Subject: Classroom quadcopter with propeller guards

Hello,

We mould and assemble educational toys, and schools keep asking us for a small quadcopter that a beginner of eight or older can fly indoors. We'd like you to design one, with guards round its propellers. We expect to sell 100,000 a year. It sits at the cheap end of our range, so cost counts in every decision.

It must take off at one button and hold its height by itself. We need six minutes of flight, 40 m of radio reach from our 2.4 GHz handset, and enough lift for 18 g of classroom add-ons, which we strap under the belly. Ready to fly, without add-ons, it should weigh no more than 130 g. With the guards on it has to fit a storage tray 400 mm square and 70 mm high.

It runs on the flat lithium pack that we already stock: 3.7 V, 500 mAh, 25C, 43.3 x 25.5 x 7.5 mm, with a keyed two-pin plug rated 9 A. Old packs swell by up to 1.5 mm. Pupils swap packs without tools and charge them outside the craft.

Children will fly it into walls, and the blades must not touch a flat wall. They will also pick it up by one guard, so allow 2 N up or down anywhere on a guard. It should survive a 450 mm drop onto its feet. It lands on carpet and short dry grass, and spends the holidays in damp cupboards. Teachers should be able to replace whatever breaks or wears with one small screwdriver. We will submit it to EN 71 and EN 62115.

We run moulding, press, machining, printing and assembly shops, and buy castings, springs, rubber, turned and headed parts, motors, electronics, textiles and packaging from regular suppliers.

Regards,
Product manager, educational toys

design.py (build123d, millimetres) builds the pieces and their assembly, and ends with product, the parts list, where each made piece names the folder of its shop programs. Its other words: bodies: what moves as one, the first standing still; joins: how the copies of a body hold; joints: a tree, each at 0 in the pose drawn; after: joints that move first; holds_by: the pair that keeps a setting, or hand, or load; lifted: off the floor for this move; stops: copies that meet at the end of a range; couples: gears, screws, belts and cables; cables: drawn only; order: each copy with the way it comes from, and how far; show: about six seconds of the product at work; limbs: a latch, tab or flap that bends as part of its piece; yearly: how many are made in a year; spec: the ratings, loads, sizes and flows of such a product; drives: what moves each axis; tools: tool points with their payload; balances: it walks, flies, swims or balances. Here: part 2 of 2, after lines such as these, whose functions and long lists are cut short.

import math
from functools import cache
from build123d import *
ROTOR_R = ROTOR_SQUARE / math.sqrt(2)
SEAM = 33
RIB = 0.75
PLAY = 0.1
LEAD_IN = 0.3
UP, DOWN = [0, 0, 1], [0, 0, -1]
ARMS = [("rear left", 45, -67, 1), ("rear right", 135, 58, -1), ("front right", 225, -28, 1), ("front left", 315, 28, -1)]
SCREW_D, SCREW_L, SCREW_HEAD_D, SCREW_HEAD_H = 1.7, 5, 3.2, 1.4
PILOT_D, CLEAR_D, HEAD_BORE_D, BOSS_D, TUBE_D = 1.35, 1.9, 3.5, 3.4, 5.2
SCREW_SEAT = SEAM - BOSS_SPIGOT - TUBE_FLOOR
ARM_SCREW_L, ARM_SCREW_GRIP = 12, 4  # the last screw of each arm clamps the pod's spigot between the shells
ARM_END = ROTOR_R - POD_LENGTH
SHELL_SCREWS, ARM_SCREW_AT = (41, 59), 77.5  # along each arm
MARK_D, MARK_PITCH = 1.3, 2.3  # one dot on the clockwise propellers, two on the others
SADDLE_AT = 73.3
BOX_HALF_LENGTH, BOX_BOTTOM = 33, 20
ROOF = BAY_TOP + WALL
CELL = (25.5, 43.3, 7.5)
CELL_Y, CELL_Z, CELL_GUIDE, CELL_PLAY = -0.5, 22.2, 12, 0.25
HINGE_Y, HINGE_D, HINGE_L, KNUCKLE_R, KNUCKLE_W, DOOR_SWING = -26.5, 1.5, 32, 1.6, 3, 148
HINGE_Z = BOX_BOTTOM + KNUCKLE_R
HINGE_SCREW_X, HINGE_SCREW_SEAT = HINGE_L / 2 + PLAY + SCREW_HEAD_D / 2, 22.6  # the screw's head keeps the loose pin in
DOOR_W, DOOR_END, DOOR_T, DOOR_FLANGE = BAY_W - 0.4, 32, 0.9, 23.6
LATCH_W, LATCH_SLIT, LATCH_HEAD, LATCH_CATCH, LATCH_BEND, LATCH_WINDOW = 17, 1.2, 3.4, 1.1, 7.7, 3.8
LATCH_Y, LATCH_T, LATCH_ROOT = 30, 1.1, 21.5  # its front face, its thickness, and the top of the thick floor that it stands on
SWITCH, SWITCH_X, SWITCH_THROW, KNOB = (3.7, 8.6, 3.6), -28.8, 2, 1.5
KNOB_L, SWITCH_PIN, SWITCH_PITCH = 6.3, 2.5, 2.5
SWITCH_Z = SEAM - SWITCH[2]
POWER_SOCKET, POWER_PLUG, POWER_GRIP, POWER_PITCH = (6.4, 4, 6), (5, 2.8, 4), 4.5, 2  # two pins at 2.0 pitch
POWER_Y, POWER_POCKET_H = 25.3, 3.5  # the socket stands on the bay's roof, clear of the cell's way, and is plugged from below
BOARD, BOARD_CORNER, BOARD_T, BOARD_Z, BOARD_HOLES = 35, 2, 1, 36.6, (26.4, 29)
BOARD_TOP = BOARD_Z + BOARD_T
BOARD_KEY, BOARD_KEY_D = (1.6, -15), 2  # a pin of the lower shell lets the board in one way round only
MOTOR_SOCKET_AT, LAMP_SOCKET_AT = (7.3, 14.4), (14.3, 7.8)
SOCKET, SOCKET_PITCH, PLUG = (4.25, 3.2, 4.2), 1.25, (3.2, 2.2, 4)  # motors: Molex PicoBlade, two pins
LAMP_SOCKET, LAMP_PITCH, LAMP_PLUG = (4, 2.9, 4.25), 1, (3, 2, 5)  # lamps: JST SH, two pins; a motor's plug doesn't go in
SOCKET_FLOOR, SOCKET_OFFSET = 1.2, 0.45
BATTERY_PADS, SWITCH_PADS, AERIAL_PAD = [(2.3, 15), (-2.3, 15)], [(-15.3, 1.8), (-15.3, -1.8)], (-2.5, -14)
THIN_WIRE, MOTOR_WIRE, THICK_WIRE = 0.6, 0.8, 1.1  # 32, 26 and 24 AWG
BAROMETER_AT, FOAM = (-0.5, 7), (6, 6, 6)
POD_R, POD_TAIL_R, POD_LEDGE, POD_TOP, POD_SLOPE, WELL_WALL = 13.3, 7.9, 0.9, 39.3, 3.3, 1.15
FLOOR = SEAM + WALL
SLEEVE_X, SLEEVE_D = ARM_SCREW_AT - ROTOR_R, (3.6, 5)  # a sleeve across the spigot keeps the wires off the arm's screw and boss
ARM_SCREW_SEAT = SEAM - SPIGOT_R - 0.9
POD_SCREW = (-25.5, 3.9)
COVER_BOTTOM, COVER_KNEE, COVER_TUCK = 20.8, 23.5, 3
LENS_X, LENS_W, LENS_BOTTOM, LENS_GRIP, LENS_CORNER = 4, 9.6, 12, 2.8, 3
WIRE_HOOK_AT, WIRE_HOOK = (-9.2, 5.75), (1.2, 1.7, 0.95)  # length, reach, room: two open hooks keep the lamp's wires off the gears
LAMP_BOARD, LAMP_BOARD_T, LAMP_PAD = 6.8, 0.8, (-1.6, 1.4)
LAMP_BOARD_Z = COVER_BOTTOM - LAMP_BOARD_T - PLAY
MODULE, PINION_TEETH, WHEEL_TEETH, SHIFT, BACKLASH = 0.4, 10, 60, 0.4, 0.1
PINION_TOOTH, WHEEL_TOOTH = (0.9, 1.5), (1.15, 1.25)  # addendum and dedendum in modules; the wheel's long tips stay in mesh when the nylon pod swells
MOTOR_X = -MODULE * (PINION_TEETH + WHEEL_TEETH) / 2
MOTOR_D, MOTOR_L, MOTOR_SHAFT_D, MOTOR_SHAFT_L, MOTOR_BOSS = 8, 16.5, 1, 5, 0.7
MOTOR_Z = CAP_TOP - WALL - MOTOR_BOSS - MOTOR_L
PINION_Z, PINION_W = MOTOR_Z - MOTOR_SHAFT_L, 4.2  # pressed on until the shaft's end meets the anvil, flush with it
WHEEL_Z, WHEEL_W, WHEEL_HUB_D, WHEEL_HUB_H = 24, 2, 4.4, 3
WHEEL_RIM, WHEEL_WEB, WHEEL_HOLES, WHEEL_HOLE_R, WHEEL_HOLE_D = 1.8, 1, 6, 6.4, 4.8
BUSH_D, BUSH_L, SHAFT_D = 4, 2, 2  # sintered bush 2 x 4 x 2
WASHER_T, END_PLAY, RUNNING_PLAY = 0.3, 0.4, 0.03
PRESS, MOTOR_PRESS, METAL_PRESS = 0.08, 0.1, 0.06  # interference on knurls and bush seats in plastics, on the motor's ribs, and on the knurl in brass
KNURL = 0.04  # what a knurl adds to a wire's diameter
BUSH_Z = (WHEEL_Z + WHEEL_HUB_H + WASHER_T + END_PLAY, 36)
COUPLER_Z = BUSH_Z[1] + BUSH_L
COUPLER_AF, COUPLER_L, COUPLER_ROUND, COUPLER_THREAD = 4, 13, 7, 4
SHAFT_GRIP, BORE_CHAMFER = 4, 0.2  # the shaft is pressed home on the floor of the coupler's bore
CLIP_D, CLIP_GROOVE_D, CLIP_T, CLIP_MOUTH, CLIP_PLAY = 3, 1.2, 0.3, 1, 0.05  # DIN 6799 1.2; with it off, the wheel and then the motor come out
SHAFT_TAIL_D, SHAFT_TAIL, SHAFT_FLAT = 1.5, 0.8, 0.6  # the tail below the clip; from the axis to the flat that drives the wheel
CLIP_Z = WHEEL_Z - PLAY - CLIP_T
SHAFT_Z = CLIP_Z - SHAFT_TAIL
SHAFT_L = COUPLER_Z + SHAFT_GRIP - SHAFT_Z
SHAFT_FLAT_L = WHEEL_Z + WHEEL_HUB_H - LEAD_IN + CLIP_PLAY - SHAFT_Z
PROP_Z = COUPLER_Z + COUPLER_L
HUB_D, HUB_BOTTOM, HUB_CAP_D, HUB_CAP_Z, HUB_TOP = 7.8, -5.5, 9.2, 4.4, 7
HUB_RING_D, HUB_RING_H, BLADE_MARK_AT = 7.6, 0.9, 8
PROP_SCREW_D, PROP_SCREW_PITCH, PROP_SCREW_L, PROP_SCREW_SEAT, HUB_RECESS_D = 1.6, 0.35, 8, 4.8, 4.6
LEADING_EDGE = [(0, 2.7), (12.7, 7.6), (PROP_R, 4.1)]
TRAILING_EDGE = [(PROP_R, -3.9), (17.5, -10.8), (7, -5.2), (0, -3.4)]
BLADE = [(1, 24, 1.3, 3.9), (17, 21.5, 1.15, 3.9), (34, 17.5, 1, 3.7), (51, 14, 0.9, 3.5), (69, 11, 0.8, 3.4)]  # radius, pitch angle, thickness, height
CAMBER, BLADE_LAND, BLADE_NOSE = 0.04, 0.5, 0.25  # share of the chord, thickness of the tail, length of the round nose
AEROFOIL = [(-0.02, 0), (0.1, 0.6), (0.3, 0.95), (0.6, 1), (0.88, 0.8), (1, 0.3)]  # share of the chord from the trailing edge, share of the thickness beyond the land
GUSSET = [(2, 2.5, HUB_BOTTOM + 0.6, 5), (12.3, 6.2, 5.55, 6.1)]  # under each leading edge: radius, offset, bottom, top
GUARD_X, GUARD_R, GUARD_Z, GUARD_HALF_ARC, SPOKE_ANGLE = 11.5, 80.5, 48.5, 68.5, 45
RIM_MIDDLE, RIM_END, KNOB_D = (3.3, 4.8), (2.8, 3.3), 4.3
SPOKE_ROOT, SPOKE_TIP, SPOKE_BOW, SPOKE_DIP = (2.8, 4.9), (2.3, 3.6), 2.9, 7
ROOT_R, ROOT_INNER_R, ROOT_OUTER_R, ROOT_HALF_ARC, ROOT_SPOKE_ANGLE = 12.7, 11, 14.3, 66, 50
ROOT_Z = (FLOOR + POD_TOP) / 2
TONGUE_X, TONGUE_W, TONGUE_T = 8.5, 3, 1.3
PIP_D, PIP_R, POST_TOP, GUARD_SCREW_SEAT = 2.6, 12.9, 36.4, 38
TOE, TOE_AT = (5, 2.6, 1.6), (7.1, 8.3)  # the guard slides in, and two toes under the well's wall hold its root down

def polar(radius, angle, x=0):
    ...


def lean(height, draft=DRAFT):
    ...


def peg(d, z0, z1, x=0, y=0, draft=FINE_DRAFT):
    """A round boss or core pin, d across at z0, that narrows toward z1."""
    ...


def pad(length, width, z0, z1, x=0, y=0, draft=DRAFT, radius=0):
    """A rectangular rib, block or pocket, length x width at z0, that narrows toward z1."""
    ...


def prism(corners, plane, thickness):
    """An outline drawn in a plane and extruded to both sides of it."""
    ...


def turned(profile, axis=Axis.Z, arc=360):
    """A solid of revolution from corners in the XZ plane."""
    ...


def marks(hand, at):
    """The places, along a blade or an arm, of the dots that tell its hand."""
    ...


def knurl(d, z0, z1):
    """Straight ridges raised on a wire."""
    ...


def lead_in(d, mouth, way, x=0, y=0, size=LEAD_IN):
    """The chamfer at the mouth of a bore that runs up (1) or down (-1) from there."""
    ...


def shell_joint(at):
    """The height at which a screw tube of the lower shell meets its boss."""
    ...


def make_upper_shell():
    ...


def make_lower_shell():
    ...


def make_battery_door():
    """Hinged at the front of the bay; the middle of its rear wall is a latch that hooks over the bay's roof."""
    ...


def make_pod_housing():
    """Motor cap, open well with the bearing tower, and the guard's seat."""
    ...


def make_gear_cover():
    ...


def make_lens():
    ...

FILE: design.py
def make_lamp_board():
    with BuildPart() as board:
        with BuildSketch():
            RectangleRounded(LAMP_BOARD, LAMP_BOARD, BOARD_CORNER)
            with Locations(*[(LAMP_PAD[0], way * LAMP_PAD[1]) for way in (-1, 1)]):
                Circle(0.3, mode=Mode.SUBTRACT)
        extrude(amount=LAMP_BOARD_T)
    return board.part


# ---- Drive

def gear_outline(teeth, shift, addendum, dedendum, start):
    """Involute teeth of 20 degrees, the first of them centred at the angle start."""
    pressure, pitch_r = math.radians(20), MODULE * teeth / 2
    base, root, tip = pitch_r * math.cos(pressure), pitch_r + MODULE * (shift - dedendum), pitch_r + MODULE * (shift + addendum)

    def half_angle(r):
        roll = math.acos(min(base / r, 1))
        at_pitch = (MODULE * (math.pi / 2 + 2 * shift * math.tan(pressure)) - BACKLASH / 2) / (2 * pitch_r)
        return math.degrees(at_pitch + math.tan(pressure) - pressure - math.tan(roll) + roll)

    low = max(root, base)
    radii = (low, (low + tip) / 2, tip)
    with BuildSketch() as outline:
        with BuildLine():
            for tooth in range(teeth):
                centre = start + 360 * tooth / teeth
                rising, falling = ([polar(r, centre + way * half_angle(r)) for r in radii] for way in (-1, 1))
                ThreePointArc(*rising)
                Line(rising[-1], falling[-1])
                ThreePointArc(*falling)
                following = centre + 360 / teeth - half_angle(low)
                gap = [polar(root, centre + half_angle(low)), polar(root, following)] if root < low else []
                Polyline(falling[0], *gap, polar(low, following))
        make_face()
    return outline.sketch


def wheel_bore(z0, z1):
    """A slip fit on the shaft and its flat."""
    return peg(SHAFT_D, z0, z1, draft=0) - pad(2 * SHAFT_D, SHAFT_D, z0, z1, y=SHAFT_FLAT + (RUNNING_PLAY + SHAFT_D) / 2, draft=0)


def make_gear_wheel():
    with BuildPart() as wheel:
        extrude(gear_outline(WHEEL_TEETH, -SHIFT, *WHEEL_TOOTH, 180 / WHEEL_TEETH), WHEEL_W, dir=(0, 0, 1))
        add(peg(MODULE * WHEEL_TEETH - 2 * WHEEL_RIM, WHEEL_W, WHEEL_WEB, draft=3), mode=Mode.SUBTRACT)
        add(peg(WHEEL_HUB_D, 0.5, WHEEL_HUB_H))
        with BuildSketch():
            with PolarLocations(WHEEL_HOLE_R, WHEEL_HOLES):
                Circle(WHEEL_HOLE_D / 2)
        extrude(amount=WHEEL_HUB_H, mode=Mode.SUBTRACT)
        add([wheel_bore(0, WHEEL_HUB_H), lead_in(SHAFT_D, WHEEL_HUB_H, -1, size=LEAD_IN - 0.1)], mode=Mode.SUBTRACT)
    return wheel.part


def make_pinion():
    with BuildPart() as pinion:
        extrude(gear_outline(PINION_TEETH, SHIFT, *PINION_TOOTH, 0), PINION_W, dir=(0, 0, 1))
        add([peg(MOTOR_SHAFT_D + KNURL - PRESS, 0, PINION_W, draft=0), lead_in(MOTOR_SHAFT_D, PINION_W, -1, size=0.2)], mode=Mode.SUBTRACT)
    return pinion.part


def make_propeller_shaft():
    """The wheel slides up the flat to its shoulder and is kept by the clip; the middle runs in the bushes; the knurled end is pressed into the coupler."""
    tail, groove, journal, head = SHAFT_TAIL_D / 2, CLIP_GROOVE_D / 2, (SHAFT_D - RUNNING_PLAY) / 2, (SHAFT_D + METAL_PRESS) / 2
    grip, groove_top = SHAFT_L - SHAFT_GRIP, SHAFT_TAIL + CLIP_T + CLIP_PLAY
    with BuildPart() as shaft:
        add(turned([(0, 0), (tail - 0.1, 0), (tail, 0.15), (tail, SHAFT_TAIL), (groove, SHAFT_TAIL), (groove, groove_top), (tail, groove_top), (tail, groove_top + 0.1),
                    (journal, groove_top + 0.5), (journal, grip + 0.2), (head, grip + 0.3), (head, SHAFT_L - 0.4), (head - 0.2, SHAFT_L), (0, SHAFT_L)]))
        add(pad(2 * SHAFT_D, SHAFT_D, -1, SHAFT_FLAT_L, y=SHAFT_FLAT + SHAFT_D / 2, draft=0), mode=Mode.SUBTRACT)
    return shaft.part


def make_coupler():
    """Brass; its hexagon drives the propeller and its M1.6 thread takes the propeller's screw."""
    r = COUPLER_AF / 2 - 0.1
    with BuildPart() as coupler:
        with BuildSketch():
            RegularPolygon(COUPLER_AF / 2, 6, major_radius=False)
        extrude(amount=COUPLER_L)
        add(turned([(0, 0), (r - 0.2, 0), (r, 0.2), (r, COUPLER_ROUND), (r + 0.5, COUPLER_ROUND + 0.5), (r + 0.5, COUPLER_L - 0.5), (r, COUPLER_L), (0, COUPLER_L)]), mode=Mode.INTERSECT)
        bore, thread, core = SHAFT_D / 2, PROP_SCREW_D / 2, (PROP_SCREW_D - PROP_SCREW_PITCH) / 2
        add(turned([(0, 0), (bore + BORE_CHAMFER, 0), (bore, BORE_CHAMFER), (bore, SHAFT_GRIP), (core, SHAFT_GRIP),
                    (core, COUPLER_L - COUPLER_THREAD), (thread, COUPLER_L - COUPLER_THREAD), (thread, COUPLER_L - 0.1), (thread + 0.1, COUPLER_L), (0, COUPLER_L)]), mode=Mode.SUBTRACT)
    return coupler.part


# ---- Propellers

def blade_line(row, lift):
    """A cambered section that thins toward its tail and ends behind its round nose, lifted by a share of its thickness."""
    radius, pitch, thick, height = row
    tail, nose = (y0 + (y1 - y0) * (radius - r0) / (r1 - r0) for (r0, y0), (r1, y1) in (TRAILING_EDGE[:2], LEADING_EDGE[1:]))
    nose -= BLADE_NOSE + 0.05
    chord, slope = nose - tail, math.tan(math.radians(pitch))
    stations = [(tail + along * chord, BLADE_LAND + share * (thick - BLADE_LAND)) for along, share in AEROFOIL]
    return [(y, height + y * (slope + 4 * CAMBER * (tail + nose - y) / chord) + lift * depth) for y, depth in stations]


def blade_plan():
    with BuildSketch(Plane.XY.offset(HUB_BOTTOM - 5)) as plan:
        Polygon(*reversed(LEADING_EDGE + TRAILING_EDGE), align=None)
        fillet(plan.vertices().group_by(Axis.X)[-1], 1.8)
        fillet(plan.vertices().filter_by_position(Axis.X, 6, 20), 3)
    return plan.sketch


@cache
def plain_propeller():
    """Turns anticlockwise, and has no marks yet."""
    with BuildPart() as blade:
        for row in BLADE:
            upper, lower = blade_line(row, 0.5), blade_line(row, -0.5)
            with BuildSketch(Plane.YZ.offset(row[0])):
                with BuildLine():
                    Spline(upper)
                    SagittaArc(upper[-1], lower[-1], BLADE_NOSE)
                    Spline(lower[::-1])
                    Line(lower[0], upper[0])
                make_face()
        loft()
        extrude(blade_plan(), 30, dir=(0, 0, 1), mode=Mode.INTERSECT)
    with BuildPart() as cuff:
        add(peg(HUB_CAP_D - 0.1, HUB_CAP_Z + 0.1, HUB_CAP_Z - 2.1, draft=0))
        extrude(blade_plan(), 30, dir=(0, 0, 1), mode=Mode.INTERSECT)
    with BuildPart() as gusset:
        for radius, offset, bottom, top in GUSSET:
            half = 0.45 + lean(top - bottom)
            with BuildSketch(Plane.YZ.offset(radius)):
                Polygon((offset - 0.45, bottom), (offset + 0.45, bottom), (offset + half, top), (offset - half, top), align=None)
        loft(ruled=True)
    with BuildPart() as propeller:
        shoulder = HUB_TOP - HUB_RING_H
        add(turned([(0, HUB_BOTTOM), (HUB_D / 2 - 0.3, HUB_BOTTOM), (HUB_D / 2, HUB_CAP_Z - 2), (HUB_CAP_D / 2, HUB_CAP_Z), (HUB_CAP_D / 2 - 0.1, shoulder), (0, shoulder)]))
        fillet(propeller.edges().group_by(Axis.Z)[-1], 0.6)
        add(peg(HUB_RING_D, shoulder, HUB_TOP, draft=3))
        fillet(propeller.edges().group_by(Axis.Z)[-1], 0.4)
        for turn in (0, 180):
            add([part.rotate(Axis.Z, turn) for part in (blade.part, cuff.part, gusset.part)])
        with BuildSketch(Plane.XY.offset(HUB_BOTTOM)):
            RegularPolygon((COUPLER_AF + PLAY) / 2, 6, major_radius=False)
        extrude(amount=-HUB_BOTTOM, taper=0.5, mode=Mode.SUBTRACT)
        add(lead_in(COUPLER_AF + 0.4, HUB_BOTTOM, 1), mode=Mode.SUBTRACT)
        add([peg(PROP_SCREW_D + 0.2, 0, HUB_TOP, draft=0), peg(HUB_RECESS_D, HUB_TOP, PROP_SCREW_SEAT, draft=3)], mode=Mode.SUBTRACT)
    return propeller.part


def blade_marks(hand):
    _, _, thick, height = BLADE[0]
    face = height + thick / 2
    return [peg(MARK_D, face - 0.35, face + 1, way * at, draft=-10) for at in marks(hand, BLADE_MARK_AT) for way in (-1, 1)]


def make_propeller_ccw():
    with BuildPart() as propeller:
        add(plain_propeller())
        add(blade_marks(1), mode=Mode.SUBTRACT)
    return propeller.part


def make_propeller_cw():
    with BuildPart() as propeller:
        add(plain_propeller())
        mirror(about=Plane.XZ, mode=Mode.REPLACE)
        add(blade_marks(-1), mode=Mode.SUBTRACT)
    return propeller.part


# ---- Guards

def spoke_ends(way):
    """In plan, from the root to the rim; way is -1, 0 or 1."""
    return Vector(polar(ROOT_R, way * ROOT_SPOKE_ANGLE)), Vector(polar(GUARD_R, way * SPOKE_ANGLE, GUARD_X))


def spoke_height(share):
    return ROOT_Z + (GUARD_Z - ROOT_Z + SPOKE_DIP) * share ** SPOKE_BOW - SPOKE_DIP * share


def spoke(way):
    start, end = spoke_ends(way)
    along = (end - start).normalized()
    with BuildPart() as solid:
        for share in (0.012, 0.15, 0.3, 0.45, 0.6, 0.75, 0.87, 0.95, 1):
            width, height = (a + (b - a) * share for a, b in zip(SPOKE_ROOT, SPOKE_TIP))
            flare = 1.6 * max(0, share - 0.95) / 0.05
            with BuildSketch(Plane(start + (end - start) * share + Vector(0, 0, spoke_height(share)), x_dir=(0, 0, 1), z_dir=along)):
                Ellipse(height / 2, (width + flare) / 2)
        loft()
    return solid.part


def guard_root_plan():
    with BuildSketch(Plane.XY.offset(ROOT_Z)) as plan:
        with BuildLine():
            inner = ThreePointArc(*[polar(ROOT_INNER_R, way * ROOT_HALF_ARC) for way in (1, 0, -1)])
            corners = [(-ROOT_HALF_ARC, 0), (-ROOT_SPOKE_ANGLE - 7, 0.6), (-ROOT_SPOKE_ANGLE + 7, 0.6), (-ROOT_SPOKE_ANGLE + 12, -0.3), (-8, -0.2)]
            corners += [(-angle, more) for angle, more in reversed(corners)]
            Polyline(inner @ 1, *[polar(ROOT_OUTER_R + more, angle) for angle, more in corners], inner @ 0)
        make_face()
    return plan.sketch


def toe(way):
    (length, width, high), (x, y) = TOE, TOE_AT
    tip, heel, top = x - length / 2, x + length / 2, FLOOR + high
    return prism([(tip, FLOOR), (heel, FLOOR), (heel, top), (tip + 0.6, top), (tip, top - LEAD_IN)], Plane.XZ.offset(-way * y), width)


def make_guard():
    with BuildPart() as rim:
        for step in range(-4, 5):
            angle = GUARD_HALF_ARC * step / 4
            width, height = (a + (b - a) * (step / 4) ** 4 for a, b in zip(RIM_MIDDLE, RIM_END))
            with BuildSketch(Plane((*polar(GUARD_R, angle, GUARD_X), GUARD_Z), x_dir=(0, 0, 1), z_dir=(*polar(1, angle + 90), 0))):
                Ellipse(height / 2, width / 2)
        loft()
    with BuildPart() as guard:
        extrude(guard_root_plan(), POD_TOP - ROOT_Z, dir=(0, 0, 1))
        fillet(guard.edges().group_by(Axis.Z)[-1], 0.5)
        extrude(guard_root_plan(), ROOT_Z - FLOOR, dir=(0, 0, -1))
        r = TUBE_D / 2
        add(turned([(0, FLOOR), (r - 0.05, FLOOR), (r, ROOT_Z), (r - 0.05, POD_TOP - 0.1), (r - 0.35, POD_TOP + 0.2), (0, POD_TOP + 0.2)]).moved(Pos(ROOT_R, 0)))
        # The tongue that reaches into the pod's well
        add(pad(TONGUE_W, TONGUE_W, ROOT_Z, ROOT_Z + TONGUE_T, draft=0).rotate(Axis.Z, 45).moved(Pos(TONGUE_X, 0)))
        add([peg(PIP_D, POD_TOP - 0.2, POD_TOP + 0.4, *polar(PIP_R, way * ROOT_SPOKE_ANGLE), draft=20) for way in (-1, 1)])
        add([toe(way) for way in (-1, 1)])
        add([spoke(way) for way in (-1, 0, 1)])
        add(rim.part)
        with Locations(*[(*polar(GUARD_R - 0.4, way * GUARD_HALF_ARC, GUARD_X), GUARD_Z) for way in (-1, 1)]):
            Sphere(KNOB_D / 2)
        add([peg(BOSS_D + 0.3, FLOOR, POST_TOP, ROOT_R), peg(CLEAR_D, POST_TOP, POD_TOP, ROOT_R, draft=0), peg(HEAD_BORE_D, POD_TOP + 1, GUARD_SCREW_SEAT, ROOT_R)], mode=Mode.SUBTRACT)
        # The post's socket is open toward the well
        add(prism([(ROOT_R, -BOSS_D / 2 - 0.1), (ROOT_R, BOSS_D / 2 + 0.1), (ROOT_R - TUBE_D, BOSS_D / 2 + 0.4), (ROOT_R - TUBE_D, -BOSS_D / 2 - 0.4)],
                  Plane.XY.offset(FLOOR), 2 * (POST_TOP - FLOOR)), mode=Mode.SUBTRACT)
    return guard.part


# ---- Control board

def corners(x, y):
    """A place in the rear left corner, mirrored into each arm's corner."""
    return [(math.copysign(x, polar(1, arm[1])[0]), math.copysign(y, polar(1, arm[1])[1])) for arm in ARMS]


# x, y and turn of each socket
SOCKETS = [(x, y, 0 if y > 0 else 180) for x, y in corners(*MOTOR_SOCKET_AT)]
LAMP_SOCKETS = [(x, y, -90 if x > 0 else 90) for x, y in corners(*LAMP_SOCKET_AT)]


def socket_pins(x, y, turn, pitch=SOCKET_PITCH):
    return [(x + polar(way * pitch / 2, turn)[0], y + polar(way * pitch / 2, turn)[1]) for way in (-1, 1)]


def make_control_board():
    with BuildPart() as board:
        with BuildSketch():
            RectangleRounded(BOARD, BOARD, BOARD_CORNER)
            with GridLocations(*BOARD_HOLES, 2, 2):
                Circle(CLEAR_D / 2, mode=Mode.SUBTRACT)
            with Locations(BOARD_KEY):
                Circle(BOARD_KEY_D / 2, mode=Mode.SUBTRACT)
            with Locations(*[pin for socket in SOCKETS for pin in socket_pins(*socket)]):
                Circle(0.25, mode=Mode.SUBTRACT)
        extrude(amount=BOARD_T)
    return board.part


def make_barometer_foam():
    with BuildPart() as foam:
        with BuildSketch():
            RectangleRounded(FOAM[0], FOAM[1], 1)
        extrude(amount=FOAM[2])
    return foam.part


# ---- Bought parts

def pan_head_screw(d, length, tip):
    r = SCREW_HEAD_D / 2
    with BuildPart() as screw:
        add(turned([(0, -length), (d / 2 - tip[0], -length), (d / 2, tip[1] - length), (d / 2, 0), (r, 0), (r, 0.7), (r - 0.2, 1.1), (r - 0.6, SCREW_HEAD_H - 0.1), (0, SCREW_HEAD_H - 0.1)]))
        add([pad(*size, SCREW_HEAD_H, 0.4, draft=8) for size in ((1.8, 0.55), (0.55, 1.8))], mode=Mode.SUBTRACT)
    return screw.part


def make_screw():
    return pan_head_screw(SCREW_D, SCREW_L, (0.7, 1.3))


def make_arm_screw():
    return pan_head_screw(SCREW_D, ARM_SCREW_L, (0.7, 1.3))


def make_propeller_screw():
    return pan_head_screw(PROP_SCREW_D, PROP_SCREW_L, (0.2, 0.2))


def make_bush():
    bore, r = SHAFT_D / 2, BUSH_D / 2
    return turned([(bore, 0), (r - 0.15, 0), (r, 0.15), (r, BUSH_L - 0.15), (r - 0.15, BUSH_L), (bore, BUSH_L)])


def make_thrust_washer():
    return turned([(1.1, 0), (2.5, 0), (2.5, WASHER_T), (1.1, WASHER_T)])


def make_wheel_clip():
    """Open toward +y."""
    mouth, r = CLIP_MOUTH / 2, CLIP_D / 2
    with BuildPart() as clip:
        with BuildSketch():
            Circle(r)
            Circle(CLIP_GROOVE_D / 2, mode=Mode.SUBTRACT)
            Polygon((-mouth, 0), (mouth, 0), (mouth, mouth), (mouth + 0.3, r), (-mouth - 0.3, r), (-mouth, mouth), align=None, mode=Mode.SUBTRACT)
        extrude(amount=CLIP_T)
    return clip.part


def make_hinge_pin():
    r = HINGE_D / 2
    return turned([(0, 0), (r - 0.15, 0), (r, 0.15), (r, HINGE_L - 0.15), (r - 0.15, HINGE_L), (0, HINGE_L)])


def make_motor_can():
    """Can, end cap and bearings; the front face is at z = 0 and the shaft points down."""
    r, bore, back = MOTOR_D / 2, MOTOR_SHAFT_D / 2 + 0.02, MOTOR_L + MOTOR_BOSS
    return turned([(bore, -0.4), (1.3, -0.4), (1.3, 0), (r - 0.3, 0), (r, 0.3), (r, MOTOR_L - 0.3), (r - 0.3, MOTOR_L), (2, MOTOR_L), (2, back),
                   (1.05, back), (1.05, back + 0.5), (0.5, back + 0.5), (0, back + 0.1), (0, MOTOR_L - 0.95), (bore, MOTOR_L - 0.95)])


def make_motor_rotor():
    """The shaft with its knurl for the pinion; winding and commutator are inside the can."""
    r, start, end = MOTOR_SHAFT_D / 2, 0.8 - MOTOR_SHAFT_L, PINION_W - MOTOR_SHAFT_L
    with BuildPart() as rotor:
        add(turned([(0, -MOTOR_SHAFT_L), (r - 0.2, -MOTOR_SHAFT_L), (r - 0.04, 0.4 - MOTOR_SHAFT_L), (r - 0.04, start), (0, start)]))
        add([knurl(MOTOR_SHAFT_D, start, end), peg(MOTOR_SHAFT_D, end, MOTOR_L - 1, draft=0)])
    return rotor.part


def make_battery():
    with BuildPart() as cell:
        Box(*CELL, align=(Align.CENTER, Align.CENTER, Align.MIN))
        fillet(cell.edges().filter_by(Axis.Y), 2)
    return cell.part


def make_battery_socket():
    with BuildPart() as socket:
        add(pad(*POWER_SOCKET[:2], 0, POWER_SOCKET[2], draft=0))
        add(pad(POWER_PLUG[0] - 0.02, POWER_PLUG[1] - 0.02, 0, POWER_PLUG[2], draft=0), mode=Mode.SUBTRACT)
        add(pad(1.2, 0.4, 0, POWER_PLUG[2], y=POWER_PLUG[1] / 2, draft=0), mode=Mode.SUBTRACT)
    return socket.part


def make_battery_plug():
    with BuildPart() as plug:
        add([pad(*POWER_PLUG[:2], -POWER_GRIP, POWER_PLUG[2], draft=0), pad(POWER_PLUG[0] + 1, POWER_PLUG[1] + 0.6, -POWER_GRIP, 1 - POWER_GRIP, draft=0)])
        add(pad(1, 0.3, 0, POWER_PLUG[2] - PLAY, y=POWER_PLUG[1] / 2, draft=0))
    return plug.part


def make_socket():
    with BuildPart() as socket:
        add(pad(*SOCKET[:2], 0, SOCKET[2], y=SOCKET_OFFSET, draft=0))
        add([pad(PLUG[0] - 0.02, PLUG[1] - 0.02, SOCKET_FLOOR, SOCKET[2], y=SOCKET_OFFSET, draft=0), pad(1.6, 1, SOCKET_FLOOR, SOCKET[2], y=SOCKET_OFFSET + 1.3, draft=0)], mode=Mode.SUBTRACT)
        add([peg(0.44, 0, -2.3, *pin, 0) for pin in socket_pins(0, 0, 0)])
    return socket.part


def make_plug():
    with BuildPart() as plug:
        add([pad(*PLUG[:2], 0, PLUG[2], y=SOCKET_OFFSET, draft=0), pad(1.4, 0.8, 0, PLUG[2], y=SOCKET_OFFSET + 1.1, draft=0)])
    return plug.part


def make_lamp_socket():
    with BuildPart() as socket:
        add(pad(*LAMP_SOCKET[:2], 0, LAMP_SOCKET[2], y=SOCKET_OFFSET, draft=0))
        add([pad(LAMP_PLUG[0] - 0.02, LAMP_PLUG[1] - 0.02, SOCKET_FLOOR, LAMP_SOCKET[2], y=SOCKET_OFFSET, draft=0),
             pad(1.2, 1, SOCKET_FLOOR, LAMP_SOCKET[2], y=SOCKET_OFFSET + 1.3, draft=0)], mode=Mode.SUBTRACT)
    return socket.part


def make_lamp_plug():
    with BuildPart() as plug:
        add([pad(*LAMP_PLUG[:2], 0, LAMP_PLUG[2], y=SOCKET_OFFSET, draft=0), pad(1, 0.8, 0, LAMP_PLUG[2], y=SOCKET_OFFSET + 1, draft=0)])
    return plug.part


def make_switch_body():
    """The origin is in the middle of the back face; the knob looks along -x."""
    deep, long, high = SWITCH
    with BuildPart() as switch:
        Box(deep, long, high, align=(Align.MAX, Align.CENTER, Align.CENTER))
        with Locations((-deep / 2, 0, 0)):
            Box(KNOB + PLAY, KNOB + SWITCH_THROW + 1, KNOB + 1, mode=Mode.SUBTRACT)
            Box(deep / 2, KNOB + SWITCH_THROW, KNOB + PLAY, align=(Align.MAX, Align.CENTER, Align.CENTER), mode=Mode.SUBTRACT)
        with GridLocations(0, SWITCH_PITCH, 1, 3):
            Box(SWITCH_PIN, 0.6, 0.3, align=(Align.MIN, Align.CENTER, Align.CENTER))
    return switch.part


def make_switch_knob():
    with BuildPart() as knob:
        with Locations((-SWITCH[0] / 2, 0, 0)):
            Box(KNOB, KNOB + 0.9, KNOB + 0.9)
            Box(KNOB_L, KNOB, KNOB, align=(Align.MAX, Align.CENTER, Align.CENTER))
    return knob.part


# ---- Wiring

def on_arm(arm, x, y, z):
    """A point given in a pod's own coordinates."""
    along, across = polar(ROTOR_R + x, arm[1]), polar(y, arm[1] + 90)
    return (along[0] + across[0], along[1] + across[1], z)


def wire(d, colour, leaves, points, arrives, guided=()):
    """guided: (number of a point, direction) where something holds the wire."""
    spots = [Vector(point) for point in points]
    legs = [(b - a).normalized() for a, b in zip(spots, spots[1:])]
    ways = [Vector(leaves), *[a + b for a, b in zip(legs, legs[1:])], Vector(arrives)]
    for number, way in guided:
        ways[number] = Vector(way)
    return {"d": d, "finish": f"{colour} plastic",
            "through": [["frame", [round(v, 2) for v in spot], [round(v, 3) for v in way.normalized()]] for spot, way in zip(spots, ways)]}

def arm_wire(number, lamp, pole, colour):
    """From its plug on the board, along one side of the arm's bosses and of the spigot's sleeve, to the motor's end cap or the lamp board. Pole 0 is plus."""
    arm, side = ARMS[number], (1 if number % 2 == 0 else -1) * (-1 if lamp else 1)
    socket, pitch, plug = (LAMP_SOCKETS[number], LAMP_PITCH, LAMP_PLUG) if lamp else (SOCKETS[number], SOCKET_PITCH, PLUG)
    x, y = socket_pins(*socket, pitch)[pole]
    plug_top, lift = BOARD_TOP + SOCKET_FLOOR + plug[2], 0.45 - 0.9 * pole
    level = SEAM + (-1.5 if lamp else 1.5) + lift
    run = [(x, y, plug_top)]
    run += [on_arm(arm, along - ROTOR_R, side * across, z) for along, across, z in (
        (21, 5.2, BOARD_TOP + 9 + lift), (28, 5.4, BOARD_TOP + 4.5 + lift), (SHELL_SCREWS[0], 4.6, SEAM + 2 + lift), (SHELL_SCREWS[1], 4.4, level),
        (SADDLE_AT - 1, 4, level), (ARM_SCREW_AT, 4, level), (ARM_END + 1, 2, level))]
    run += [on_arm(arm, POD_SCREW[0] - 2, side * 0.5, level), on_arm(arm, POD_SCREW[0] + 1.5, side * 0.5, level)]
    if lamp:
        # The lamp board lies face down, so its plus pad is at -y in every pod
        lane, floor, (hook_x, hook_y) = 2 * pole - 1, COVER_BOTTOM + RIB + 0.5, WIRE_HOOK_AT
        run += [on_arm(arm, *point) for point in ((MOTOR_X - 6.3, lane * 1.8, SEAM - 4.2), (MOTOR_X - 3, lane * 4.2, MOTOR_Z - 1.8), (hook_x - 3, lane * (hook_y - 0.5), floor + 0.4),
                                                  (hook_x, lane * (hook_y - 0.35), floor), (hook_x + 4, lane * (hook_y - 1), floor + 0.2),
                                                  (LENS_X + LAMP_PAD[0] - 2.2, lane * (LAMP_PAD[1] + 1.2), floor + 0.6), (LENS_X + LAMP_PAD[0], lane * LAMP_PAD[1], COVER_BOTTOM - PLAY))]
    else:
        lane = side * (0.5 - pole)
        run += [on_arm(arm, *point) for point in ((MOTOR_X - 5.7, lane * 1.2, SEAM + 4.3), (MOTOR_X - 4.8, lane * 1.2, MOTOR_Z + MOTOR_L - 2.5),
                                                  (MOTOR_X - MOTOR_D / 2, lane * 1.2, MOTOR_Z + MOTOR_L - 0.5))]
    return wire(THIN_WIRE if lamp else MOTOR_WIRE, colour, UP, run, (*polar(0.3 if lamp else 0.6, arm[1]), -1 if lamp else 1))


def battery_wires(pole, colour):
    """From the cell, over the door's stop and round a slack loop, up into its plug; and from the socket in an arch to the board."""
    x, (pad_x, pad_y) = POWER_PITCH * (0.5 - pole), BATTERY_PADS[pole]
    end, plug, socket = CELL_Y + CELL[1] / 2, ROOF - POWER_GRIP, ROOF + POWER_SOCKET[2]
    loop = [(8.5 + 2 * pole, end, CELL_Z + CELL[2] - 1.7), (8.5 + 2 * pole, POWER_Y - 0.3 + 0.7 * pole, plug - 0.9 - 0.5 * pole),
            (x + 3.6 + pole, POWER_Y + 0.6 + 0.7 * pole, plug - 3.5 - 1.1 * pole), (x, POWER_Y, plug)]
    arch = [(x, POWER_Y, socket), ((x + pad_x) / 2, (POWER_Y + pad_y) / 2, socket + 5), (pad_x, pad_y, BOARD_TOP)]
    return [wire(THICK_WIRE, colour, (0.2, 1, 0), loop, UP, [(2, (-1, -0.1, 0))]), wire(THICK_WIRE, colour, UP, arch, DOWN)]


def switch_wire(pole):
    x, y = SWITCH_PADS[pole]
    pin, z = (SWITCH_X + SWITCH_PIN, SWITCH_PITCH * (1 - pole)), SWITCH_Z + SWITCH[2] / 2
    return wire(THIN_WIRE, "red", (1, 0, 0.6), [(*pin, z), (x - 7.5, y, BOARD_TOP - 1), (x - 3.4, y, BOARD_TOP + 3.6), (x, y, BOARD_TOP)], DOWN)


def aerial():
    """A quarter wave of wire, 31 long, laid into the nose."""
    x, y = AERIAL_PAD
    return wire(THIN_WIRE, "grey", UP, [(x, y, BOARD_TOP), (x, y - 4, BOARD_TOP + 4), (x + 4, y - 10, BOARD_TOP + 2), (x + 20, y - 16, BOARD_TOP)], (1, -0.3, 0))


if __name__ == "__main__":
    pods = [Rot(0, 0, arm[1]) * Pos(ROTOR_R, 0) for arm in ARMS]
    rotors = [Pos(pod.position) * Rot(0, 0, arm[2]) for pod, arm in zip(pods, ARMS)]
    sockets = [Pos(x, y, BOARD_TOP) * Rot(0, 0, turn) for x, y, turn in SOCKETS]
    lamp_sockets = [Pos(x, y, BOARD_TOP) * Rot(0, 0, turn) for x, y, turn in LAMP_SOCKETS]
    switch = Pos(SWITCH_X, 0, SWITCH_Z + SWITCH[2] / 2)
    power = Pos(0, POWER_Y, ROOF)
    upward = Pos(0, 0, SCREW_SEAT) * Rot(180, 0, 0)
    housing, cover, lens, lamp_board, guard = make_pod_housing(), make_gear_cover(), make_lens(), make_lamp_board(), make_guard()
    can, rotor, pinion, wheel = make_motor_can(), make_motor_rotor(), make_pinion(), make_gear_wheel()
    shaft, coupler, bush, washer = make_propeller_shaft(), make_coupler(), make_bush(), make_thrust_washer()
    ccw, cw, screw, propeller_screw, socket, plug = make_propeller_ccw(), make_propeller_cw(), make_screw(), make_propeller_screw(), make_socket(), make_plug()
    arm_screw, clip, lamp_socket, lamp_plug = make_arm_screw(), make_wheel_clip(), make_lamp_socket(), make_lamp_plug()
    assembly = Compound(children=[
        Location() * make_lower_shell(),  # Lower shell-1
        Location() * make_upper_shell(),  # Upper shell-1
        Location() * make_battery_door(),  # Battery door-1
        Location((-HINGE_L / 2, HINGE_Y, HINGE_Z), (0, 90, 0)) * make_hinge_pin(),  # Hinge pin-1
        Location((HINGE_SCREW_X, HINGE_Y, HINGE_SCREW_SEAT), (180, 0, 0)) * screw,  # Hinge screw-1
        Location((0, CELL_Y, CELL_Z)) * make_battery(),  # Battery-1
        power * make_battery_socket(),  # Battery socket-1
        power * make_battery_plug(),  # Battery plug-1
        switch * make_switch_body(),  # Switch body-1
        switch * Pos(0, -SWITCH_THROW / 2) * make_switch_knob(),  # Switch knob-1
        Location((0, 0, BOARD_Z)) * make_control_board(),  # Control board-1
        Location((*BAROMETER_AT, BOARD_TOP)) * make_barometer_foam(),  # Barometer foam-1
        *[place * socket for place in sockets],  # Socket
        *[place * Pos(0, 0, SOCKET_FLOOR) * plug for place in sockets],  # Plug
        *[place * lamp_socket for place in lamp_sockets],  # Lamp socket
        *[place * Pos(0, 0, SOCKET_FLOOR) * lamp_plug for place in lamp_sockets],  # Lamp plug
        *[place * Pos(0, 0, BOARD_TOP) * screw for place in GridLocations(*BOARD_HOLES, 2, 2)],  # Board screw
        *[Rot(0, 0, arm[1]) * Pos(at, 0, shell_joint(at) - SEAM) * upward * screw for arm in ARMS for at in SHELL_SCREWS],  # Shell screw
        *[pod * Pos(SLEEVE_X, 0, ARM_SCREW_SEAT) * Rot(180, 0, 0) * arm_screw for pod in pods],  # Arm screw
        *[pod * housing for pod in pods],  # Pod housing
        *[pod * cover for pod in pods],  # Gear cover
        *[pod * Pos(POD_SCREW[0], way * POD_SCREW[1]) * upward * screw for pod in pods for way in (-1, 1)],  # Pod screw
        *[pod * Pos(LENS_X, 0) * lens for pod in pods],  # Lens
        *[pod * Pos(LENS_X, 0, LAMP_BOARD_Z + LAMP_BOARD_T) * Rot(180, 0, 0) * lamp_board for pod in pods],  # Lamp board
        *[pod * Pos(MOTOR_X, 0, MOTOR_Z) * can for pod in pods],  # Motor can
        *[pod * Pos(MOTOR_X, 0, MOTOR_Z) * rotor for pod in pods],  # Motor rotor
        *[pod * Pos(MOTOR_X, 0, PINION_Z) * pinion for pod in pods],  # Pinion
        *[pod * Pos(0, 0, WHEEL_Z) * wheel for pod in pods],  # Gear wheel
        *[pod * Pos(0, 0, SHAFT_Z) * shaft for pod in pods],  # Propeller shaft
        *[pod * Pos(0, 0, CLIP_Z) * clip for pod in pods],  # Wheel clip
        *[pod * Pos(0, 0, WHEEL_Z + WHEEL_HUB_H) * washer for pod in pods],  # Thrust washer
        *[pod * Pos(0, 0, z) * bush for z in BUSH_Z for pod in pods],  # Bush
        *[place * Pos(0, 0, COUPLER_Z) * coupler for place in rotors],  # Coupler
        *[place * Pos(0, 0, PROP_Z) * ccw for place in rotors[0::2]],  # Propeller CCW
        *[place * Pos(0, 0, PROP_Z) * cw for place in rotors[1::2]],  # Propeller CW
        *[place * Pos(0, 0, PROP_Z + PROP_SCREW_SEAT) * propeller_screw for place in rotors],  # Propeller screw
        *[pod * guard for pod in pods],  # Guard
        *[pod * Pos(ROOT_R, 0, GUARD_SCREW_SEAT) * screw for pod in pods],  # Guard screw
    ])


def copies(name, count):
    return [f"{name}-{n}" for n in range(1, count + 1)]


NUMBERED = list(enumerate(ARMS, 1))
PROPELLERS = ["Propeller CCW-1", "Propeller CW-1", "Propeller CCW-2", "Propeller CW-2"]
BOARD_SOCKETS, BOARD_PLUGS = copies("Socket", 4) + copies("Lamp socket", 4), copies("Plug", 4) + copies("Lamp plug", 4)
MOTOR = "coreless brushed motor 8 x 16.5, 3.7 V 8 W, 60000 rpm, 0.42 ohm, knurled shaft 1 x 5"
SLIDE_SWITCH = "slide switch SS12D00, 0.5 A, with detent"
TAPPING = {"bought": f"TAPPING {SCREW_D}x{SCREW_L}", "finish": "nickel"}


def outward(n, length=1, turn=0):
    """Along arm n, or turned from it."""
    return [round(v, 3) for v in (*polar(length, ARMS[n - 1][1] + turn), 0)]


def pod_steps(n):
    return {"group": f"pod {n}", "steps": [
        {"put": [f"Pod housing-{n}"]},
        {"put": [f"Bush-{n}"], "from": DOWN, "travel": 6},
        {"put": [f"Bush-{n + 4}"], "from": UP, "travel": 10},
        {"group": f"motor {n}", "steps": [{"put": [f"Motor can-{n}", f"Motor rotor-{n}"]}, {"put": [f"Pinion-{n}"], "from": DOWN, "travel": 6}]},
        {"put": [f"@motor {n}"], "from": DOWN, "travel": 20},
        {"group": f"spindle {n}", "steps": [{"put": [f"Propeller shaft-{n}"]}, {"put": [f"Coupler-{n}"], "from": UP, "travel": 6}]},
        {"put": [f"@spindle {n}"], "from": UP, "travel": 22},
        {"put": [f"Thrust washer-{n}"], "from": DOWN, "travel": 8},
        {"put": [f"Gear wheel-{n}"], "from": DOWN, "travel": 8},
        {"put": [f"Wheel clip-{n}"], "from": outward(n, turn=-90), "travel": 18},
        {"group": f"lamp {n}", "steps": [{"put": [f"Lens-{n}"]}, {"put": [f"Lamp board-{n}"], "from": UP, "travel": 4}]},
        {"group": f"cover {n}", "steps": [{"put": [f"Gear cover-{n}"]}, {"put": [f"@lamp {n}"], "from": DOWN, "travel": 22}]},
        {"put": [f"@cover {n}"], "from": DOWN, "travel": 14},
        {"put": [f"Pod screw-{2 * n - 1}", f"Pod screw-{2 * n}"], "from": DOWN, "travel": 16}]}


product = {
    "name": "Toy quadcopter with propeller guards",
    "yearly": 100000,
    "pieces": {
        "Upper shell": {"folder": "upper_shell", "material": "PP", "finish": "white plastic"},
        "Lower shell": {"folder": "lower_shell", "material": "PP", "finish": "white plastic"},
        "Battery door": {"folder": "battery_door", "material": "PP", "finish": "white plastic"},
        "Pod housing": {"folder": "pod_housing", "material": "PA6", "finish": "white plastic"},
        "Gear cover": {"folder": "gear_cover", "material": "PP", "finish": "white plastic"},
        "Lens": {"folder": "lens", "material": "PC", "finish": "clear"},
        "Guard": {"folder": "guard", "material": "PP", "finish": "black plastic"},
        "Propeller CCW": {"folder": "propeller_ccw", "material": "PP", "finish": "black plastic"},
        "Propeller CW": {"folder": "propeller_cw", "material": "PP", "finish": "black plastic"},
        "Gear wheel": {"folder": "gear_wheel", "material": "acetal (POM)", "finish": "#eee8d5 plastic"},
        "Pinion": {"folder": "pinion", "material": "PA6", "finish": "#e6dcb8 plastic"},
        "Propeller shaft": {"folder": "propeller_shaft", "material": "stainless steel 304", "finish": "stainless steel"},
        "Coupler": {"folder": "coupler", "material": "brass C260", "finish": "brass",
                    "threads": [{"male": False, "d": PROP_SCREW_D, "pitch": PROP_SCREW_PITCH, "from": [0, 0, COUPLER_L], "to": [0, 0, COUPLER_L - COUPLER_THREAD]}]},
        "Control board": {"folder": "control_board", "material": "FR4", "finish": "red plastic"},
        "Lamp board": {"folder": "lamp_board", "material": "FR4", "finish": "white plastic"},
        "Barometer foam": {"folder": "barometer_foam", "material": "foam", "finish": "black foam"},
        "Motor can": {"bought": MOTOR, "material": "steel", "finish": "nickel", "grams": 4.08},
        "Motor rotor": {"bought": MOTOR, "material": "steel", "finish": "steel", "grams": 0.12},
        "Bush": {"bought": "oiled sintered bronze bush 2 x 4 x 2", "material": "sintered bronze", "finish": "bronze", "grams": 0.12},
        "Thrust washer": {"bought": "ISO7089 M2"},
        "Wheel clip": {"bought": f"E-clip for a groove of {CLIP_GROOVE_D}, to DIN 6799", "material": "spring steel", "finish": "blackened steel", "grams": 0.01},
        "Battery": {"bought": "lithium-polymer battery 3.7 V 500 mAh 25C with protection board and thermistor", "finish": "aluminium", "grams": 14.6},
        "Battery socket": {"bought": "keyed battery socket, 2 pins at 2.0, 9 A", "material": "PA6", "finish": "white plastic", "grams": 0.2},
        "Battery plug": {"bought": "keyed battery plug, 2 pins at 2.0, 9 A", "material": "PA6", "finish": "white plastic", "grams": 0.2},
        "Socket": {"bought": "PicoBlade socket 53047-0210, 2 pins at 1.25, 2.5 A", "material": "PA6", "finish": "#f0ead8 plastic", "grams": 0.06},
        "Plug": {"bought": "PicoBlade plug 51021-0200, 2 pins at 1.25, 2.5 A on 26 AWG", "material": "PA6", "finish": "#f0ead8 plastic", "grams": 0.04},
        "Lamp socket": {"bought": "JST SH socket BM02B-SRSS-TB, 2 pins at 1.0, 1 A", "material": "PA6", "finish": "#f0ead8 plastic", "grams": 0.06},
        "Lamp plug": {"bought": "JST SH plug SHR-02V-S, 2 pins at 1.0, 1 A", "material": "PA6", "finish": "white plastic", "grams": 0.04},
        "Switch body": {"bought": SLIDE_SWITCH, "finish": "nickel", "grams": 0.25},
        "Switch knob": {"bought": SLIDE_SWITCH, "finish": "black plastic", "grams": 0.03},
        "Hinge pin": {"bought": f"plain hinge pin {HINGE_D} x {HINGE_L}", "material": "steel", "finish": "nickel", "grams": 0.44},
        "Shell screw": TAPPING, "Pod screw": TAPPING, "Guard screw": TAPPING, "Board screw": TAPPING, "Hinge screw": TAPPING,
        "Arm screw": {"bought": f"TAPPING {SCREW_D}x{ARM_SCREW_L}", "finish": "nickel"},
        "Propeller screw": {"bought": f"ISO7045 M{PROP_SCREW_D}x{PROP_SCREW_L}", "finish": "blackened steel"},
    },
    "bodies": {
        "frame": ["Lower shell-1"],
        **{f"{arm[0]} rotor": [f"Propeller shaft-{n}", f"Gear wheel-{n}", f"Wheel clip-{n}", f"Thrust washer-{n}", f"Coupler-{n}", PROPELLERS[n - 1], f"Propeller screw-{n}"]
           for n, arm in NUMBERED},
        **{f"{arm[0]} motor": [f"Motor rotor-{n}", f"Pinion-{n}"] for n, arm in NUMBERED},
        "door": ["Battery door-1"],
        "knob": ["Switch knob-1"],
    },
    "joins": [
        *[[f"{inner}-{n}", f"{outer}-{n}", "press"] for n, _ in NUMBERED for inner, outer in (
            ("Bush", "Pod housing"), ("Motor can", "Pod housing"), ("Motor rotor", "Pinion"), ("Propeller shaft", "Coupler"))],
        *[[f"Bush-{n + 4}", f"Pod housing-{n}", "press"] for n, _ in NUMBERED],
        *[[f"{part}-{n}", f"{seat}-{n}", "snap"] for n, _ in NUMBERED for part, seat in (("Lens", "Gear cover"), ("Wheel clip", "Propeller shaft"))],
        *[[f"Propeller screw-{n}", f"Coupler-{n}", "glue"] for n, _ in NUMBERED],
        *[[socket_copy, "Control board-1", "solder"] for socket_copy in BOARD_SOCKETS],
        *[[*pair, "press"] for pair in zip(BOARD_PLUGS, BOARD_SOCKETS)],
        ["Battery plug-1", "Battery socket-1", "press"],
        ["Barometer foam-1", "Upper shell-1", "press"],
    ],
    "joints": [
        *[{"name": f"{arm[0]} {what}", "type": "hinge", "on": "frame", "moves": f"{arm[0]} {what}", "at": list(on_arm(arm, x, 0, SEAM)), "axis": [0, 0, arm[3]]}
          for what, x in (("rotor", 0), ("motor", MOTOR_X)) for arm in ARMS],
        {"name": "door", "type": "hinge", "on": "frame", "moves": "door", "at": [0, HINGE_Y, HINGE_Z], "axis": [-1, 0, 0], "range": [0, DOOR_SWING],
         "after": {"latch": LATCH_BEND}, "holds_by": ["latch", "Lower shell-1"], "lifted": True},
        {"name": "power", "type": "slide", "on": "frame", "moves": "knob", "at": [SWITCH_X - SWITCH[0], 0, SWITCH_Z + SWITCH[2] / 2], "axis": [0, 1, 0],
         "range": [0, SWITCH_THROW], "holds_by": ["Switch knob-1", "Switch body-1"]},
    ],
    "limbs": [{"name": "latch", "of": "Battery door-1", "box": [[-LATCH_W / 2 - 0.3, LATCH_Y - 0.5, LATCH_ROOT + 0.1], [LATCH_W / 2 + 0.3, DOOR_END + 2, ROOF + LATCH_HEAD + 0.5]],
               "at": [0, LATCH_Y + LATCH_T / 2, LATCH_ROOT + 0.1], "axis": [1, 0, 0], "range": [0, LATCH_BEND]}],
    "stops": [{"joint": "door", "at": DOOR_SWING, "between": ["Battery door-1", "Lower shell-1"]},
              *[{"joint": "power", "at": at, "between": ["Switch knob-1", "Switch body-1"]} for at in (0, SWITCH_THROW)]],
    "couples": [{"follows": f"{arm[0]} motor", "drive": f"{arm[0]} rotor", "ratio": -WHEEL_TEETH / PINION_TEETH, "between": [f"Pinion-{n}", f"Gear wheel-{n}"]} for n, arm in NUMBERED],
    # 1 mN m at the motor for 2 A, through 6:1 at 85 %. A rotor gives 29 g at 4700 rpm and 3 mN m (hovering), and 48 g at 6000 rpm and 4.8 mN m.
    # With 0.1 ohm in the cell and its lead and 0.1 ohm in each channel, it reaches 6000 rpm on a full cell, and 5500 rpm and 40 g at 3.7 V.
    "drives": [{"joint": f"{arm[0]} rotor", "by": [f"Motor can-{n}", f"Motor rotor-{n}"], "rated": 0.0035, "peak": 0.005, "speed": 36000, "brake": False} for n, arm in NUMBERED],
    "tools": [{"on": "Lower shell-1", "at": [0, 0, BOX_BOTTOM], "payload_kg": 0.018}],
    "balances": True,
    # Rails
    #   VBAT, 3.7 V, 4.1 A hovering and 8.8 A at most: cell with its protection board, battery plug and socket, 24 AWG pair, J1 and the board's inner planes.
    #   +3V0, 30 mA: VBAT, power switch on its pair to SW1, regulator U1. With the switch off, R1 to R5 hold all transistors open and the motors stop.
    # Loads and sensors
    #   Motors 1 to 4: Q1 to Q4 with D1 to D4, sockets J3 to J6, a red and blue or a white and black 26 AWG pair through each arm.
    #     Each has a shunt, R10 to R13, on an analogue input of U2, which holds its current to 2.2 A by the duty, from the start on,
    #     and switches all four off when one has stayed at that limit at under half duty for 0.1 s: a blocked rotor, which would else draw 6 A.
    #   Lamps 1 to 4, 10 mA each: Q5, the smaller sockets J7 to J10, a red and yellow pair through each arm.
    #   Gyro U3 and barometer U4 on I2C, and receiver U5 with its wire aerial on SPI, all to controller U2 on the board. There are no brakes or encoders.
    "cables": [
        *[arm_wire(k, False, pole, colour) for k, arm in enumerate(ARMS) for pole, colour in enumerate(("red", "blue") if arm[3] < 0 else ("white", "black"))],
        *[arm_wire(k, True, pole, colour) for k in range(4) for pole, colour in enumerate(("red", "yellow"))],
        *battery_wires(0, "red"), *battery_wires(1, "black"), switch_wire(0), switch_wire(1), aerial(),
    ],
    "order": [
        {"put": ["Lower shell-1"]},
        {"group": "controller", "steps": [{"put": ["Control board-1"]}, {"put": BOARD_SOCKETS, "from": UP, "travel": 5}]},
        {"put": ["@controller"], "from": UP, "travel": 10},
        # The switch and the battery socket come soldered to the board's leads, and drop into their pockets with it
        {"put": ["Switch body-1", "Switch knob-1"], "from": UP, "travel": 10},
        {"put": ["Battery socket-1"], "from": UP, "travel": 10},
        {"put": copies("Board screw", 4), "from": UP, "travel": 12},
        *[step for n, _ in NUMBERED for step in (pod_steps(n), {"put": [f"@pod {n}"], "from": UP, "travel": 40})],
        {"put": BOARD_PLUGS, "from": UP, "travel": 10},
        {"group": "top", "steps": [{"put": ["Upper shell-1"]}, {"put": ["Barometer foam-1"], "from": DOWN, "travel": 14}]},
        {"put": ["@top"], "from": UP, "travel": 25},
        {"put": copies("Shell screw", 8) + copies("Arm screw", 4), "from": DOWN, "travel": 28},
        {"put": ["Battery-1"], "from": [0, 1, 0], "travel": 65},
        {"put": ["Battery plug-1"], "from": DOWN, "travel": 18},
        {"put": ["Battery door-1"], "from": DOWN, "travel": 18},
        {"put": ["Hinge pin-1"], "from": [1, 0, 0], "travel": 45},
        {"put": ["Hinge screw-1"], "from": DOWN, "travel": 16},
        *[{"put": [f"Guard-{n}"], "path": [outward(n, TOE[0]), [0, 0, 20]]} for n, _ in NUMBERED],
        {"put": copies("Guard screw", 4), "from": UP, "travel": 20},
        {"put": PROPELLERS, "from": UP, "travel": 12},
        {"put": copies("Propeller screw", 4), "from": UP, "travel": 14},
    ],
    "show": [
        {"move": {"power": SWITCH_THROW}, "seconds": 0.3},
        {"light": True, "seconds": 0.3},
        {"move": {f"{arm[0]} rotor": 360 for arm in ARMS}, "seconds": 1.2, "steady": True},
        {"move": {f"{arm[0]} rotor": 2160 for arm in ARMS}, "seconds": 2.4, "steady": True},
        {"move": {f"{arm[0]} rotor": 3600 + 360 * arm[3] for arm in ARMS}, "seconds": 2, "steady": True},
    ],
    "spec": {"grams": 104, "size": [346, 346, 58], "volts": 3.7, "watts": 17, "run_hours": 0.1},
}
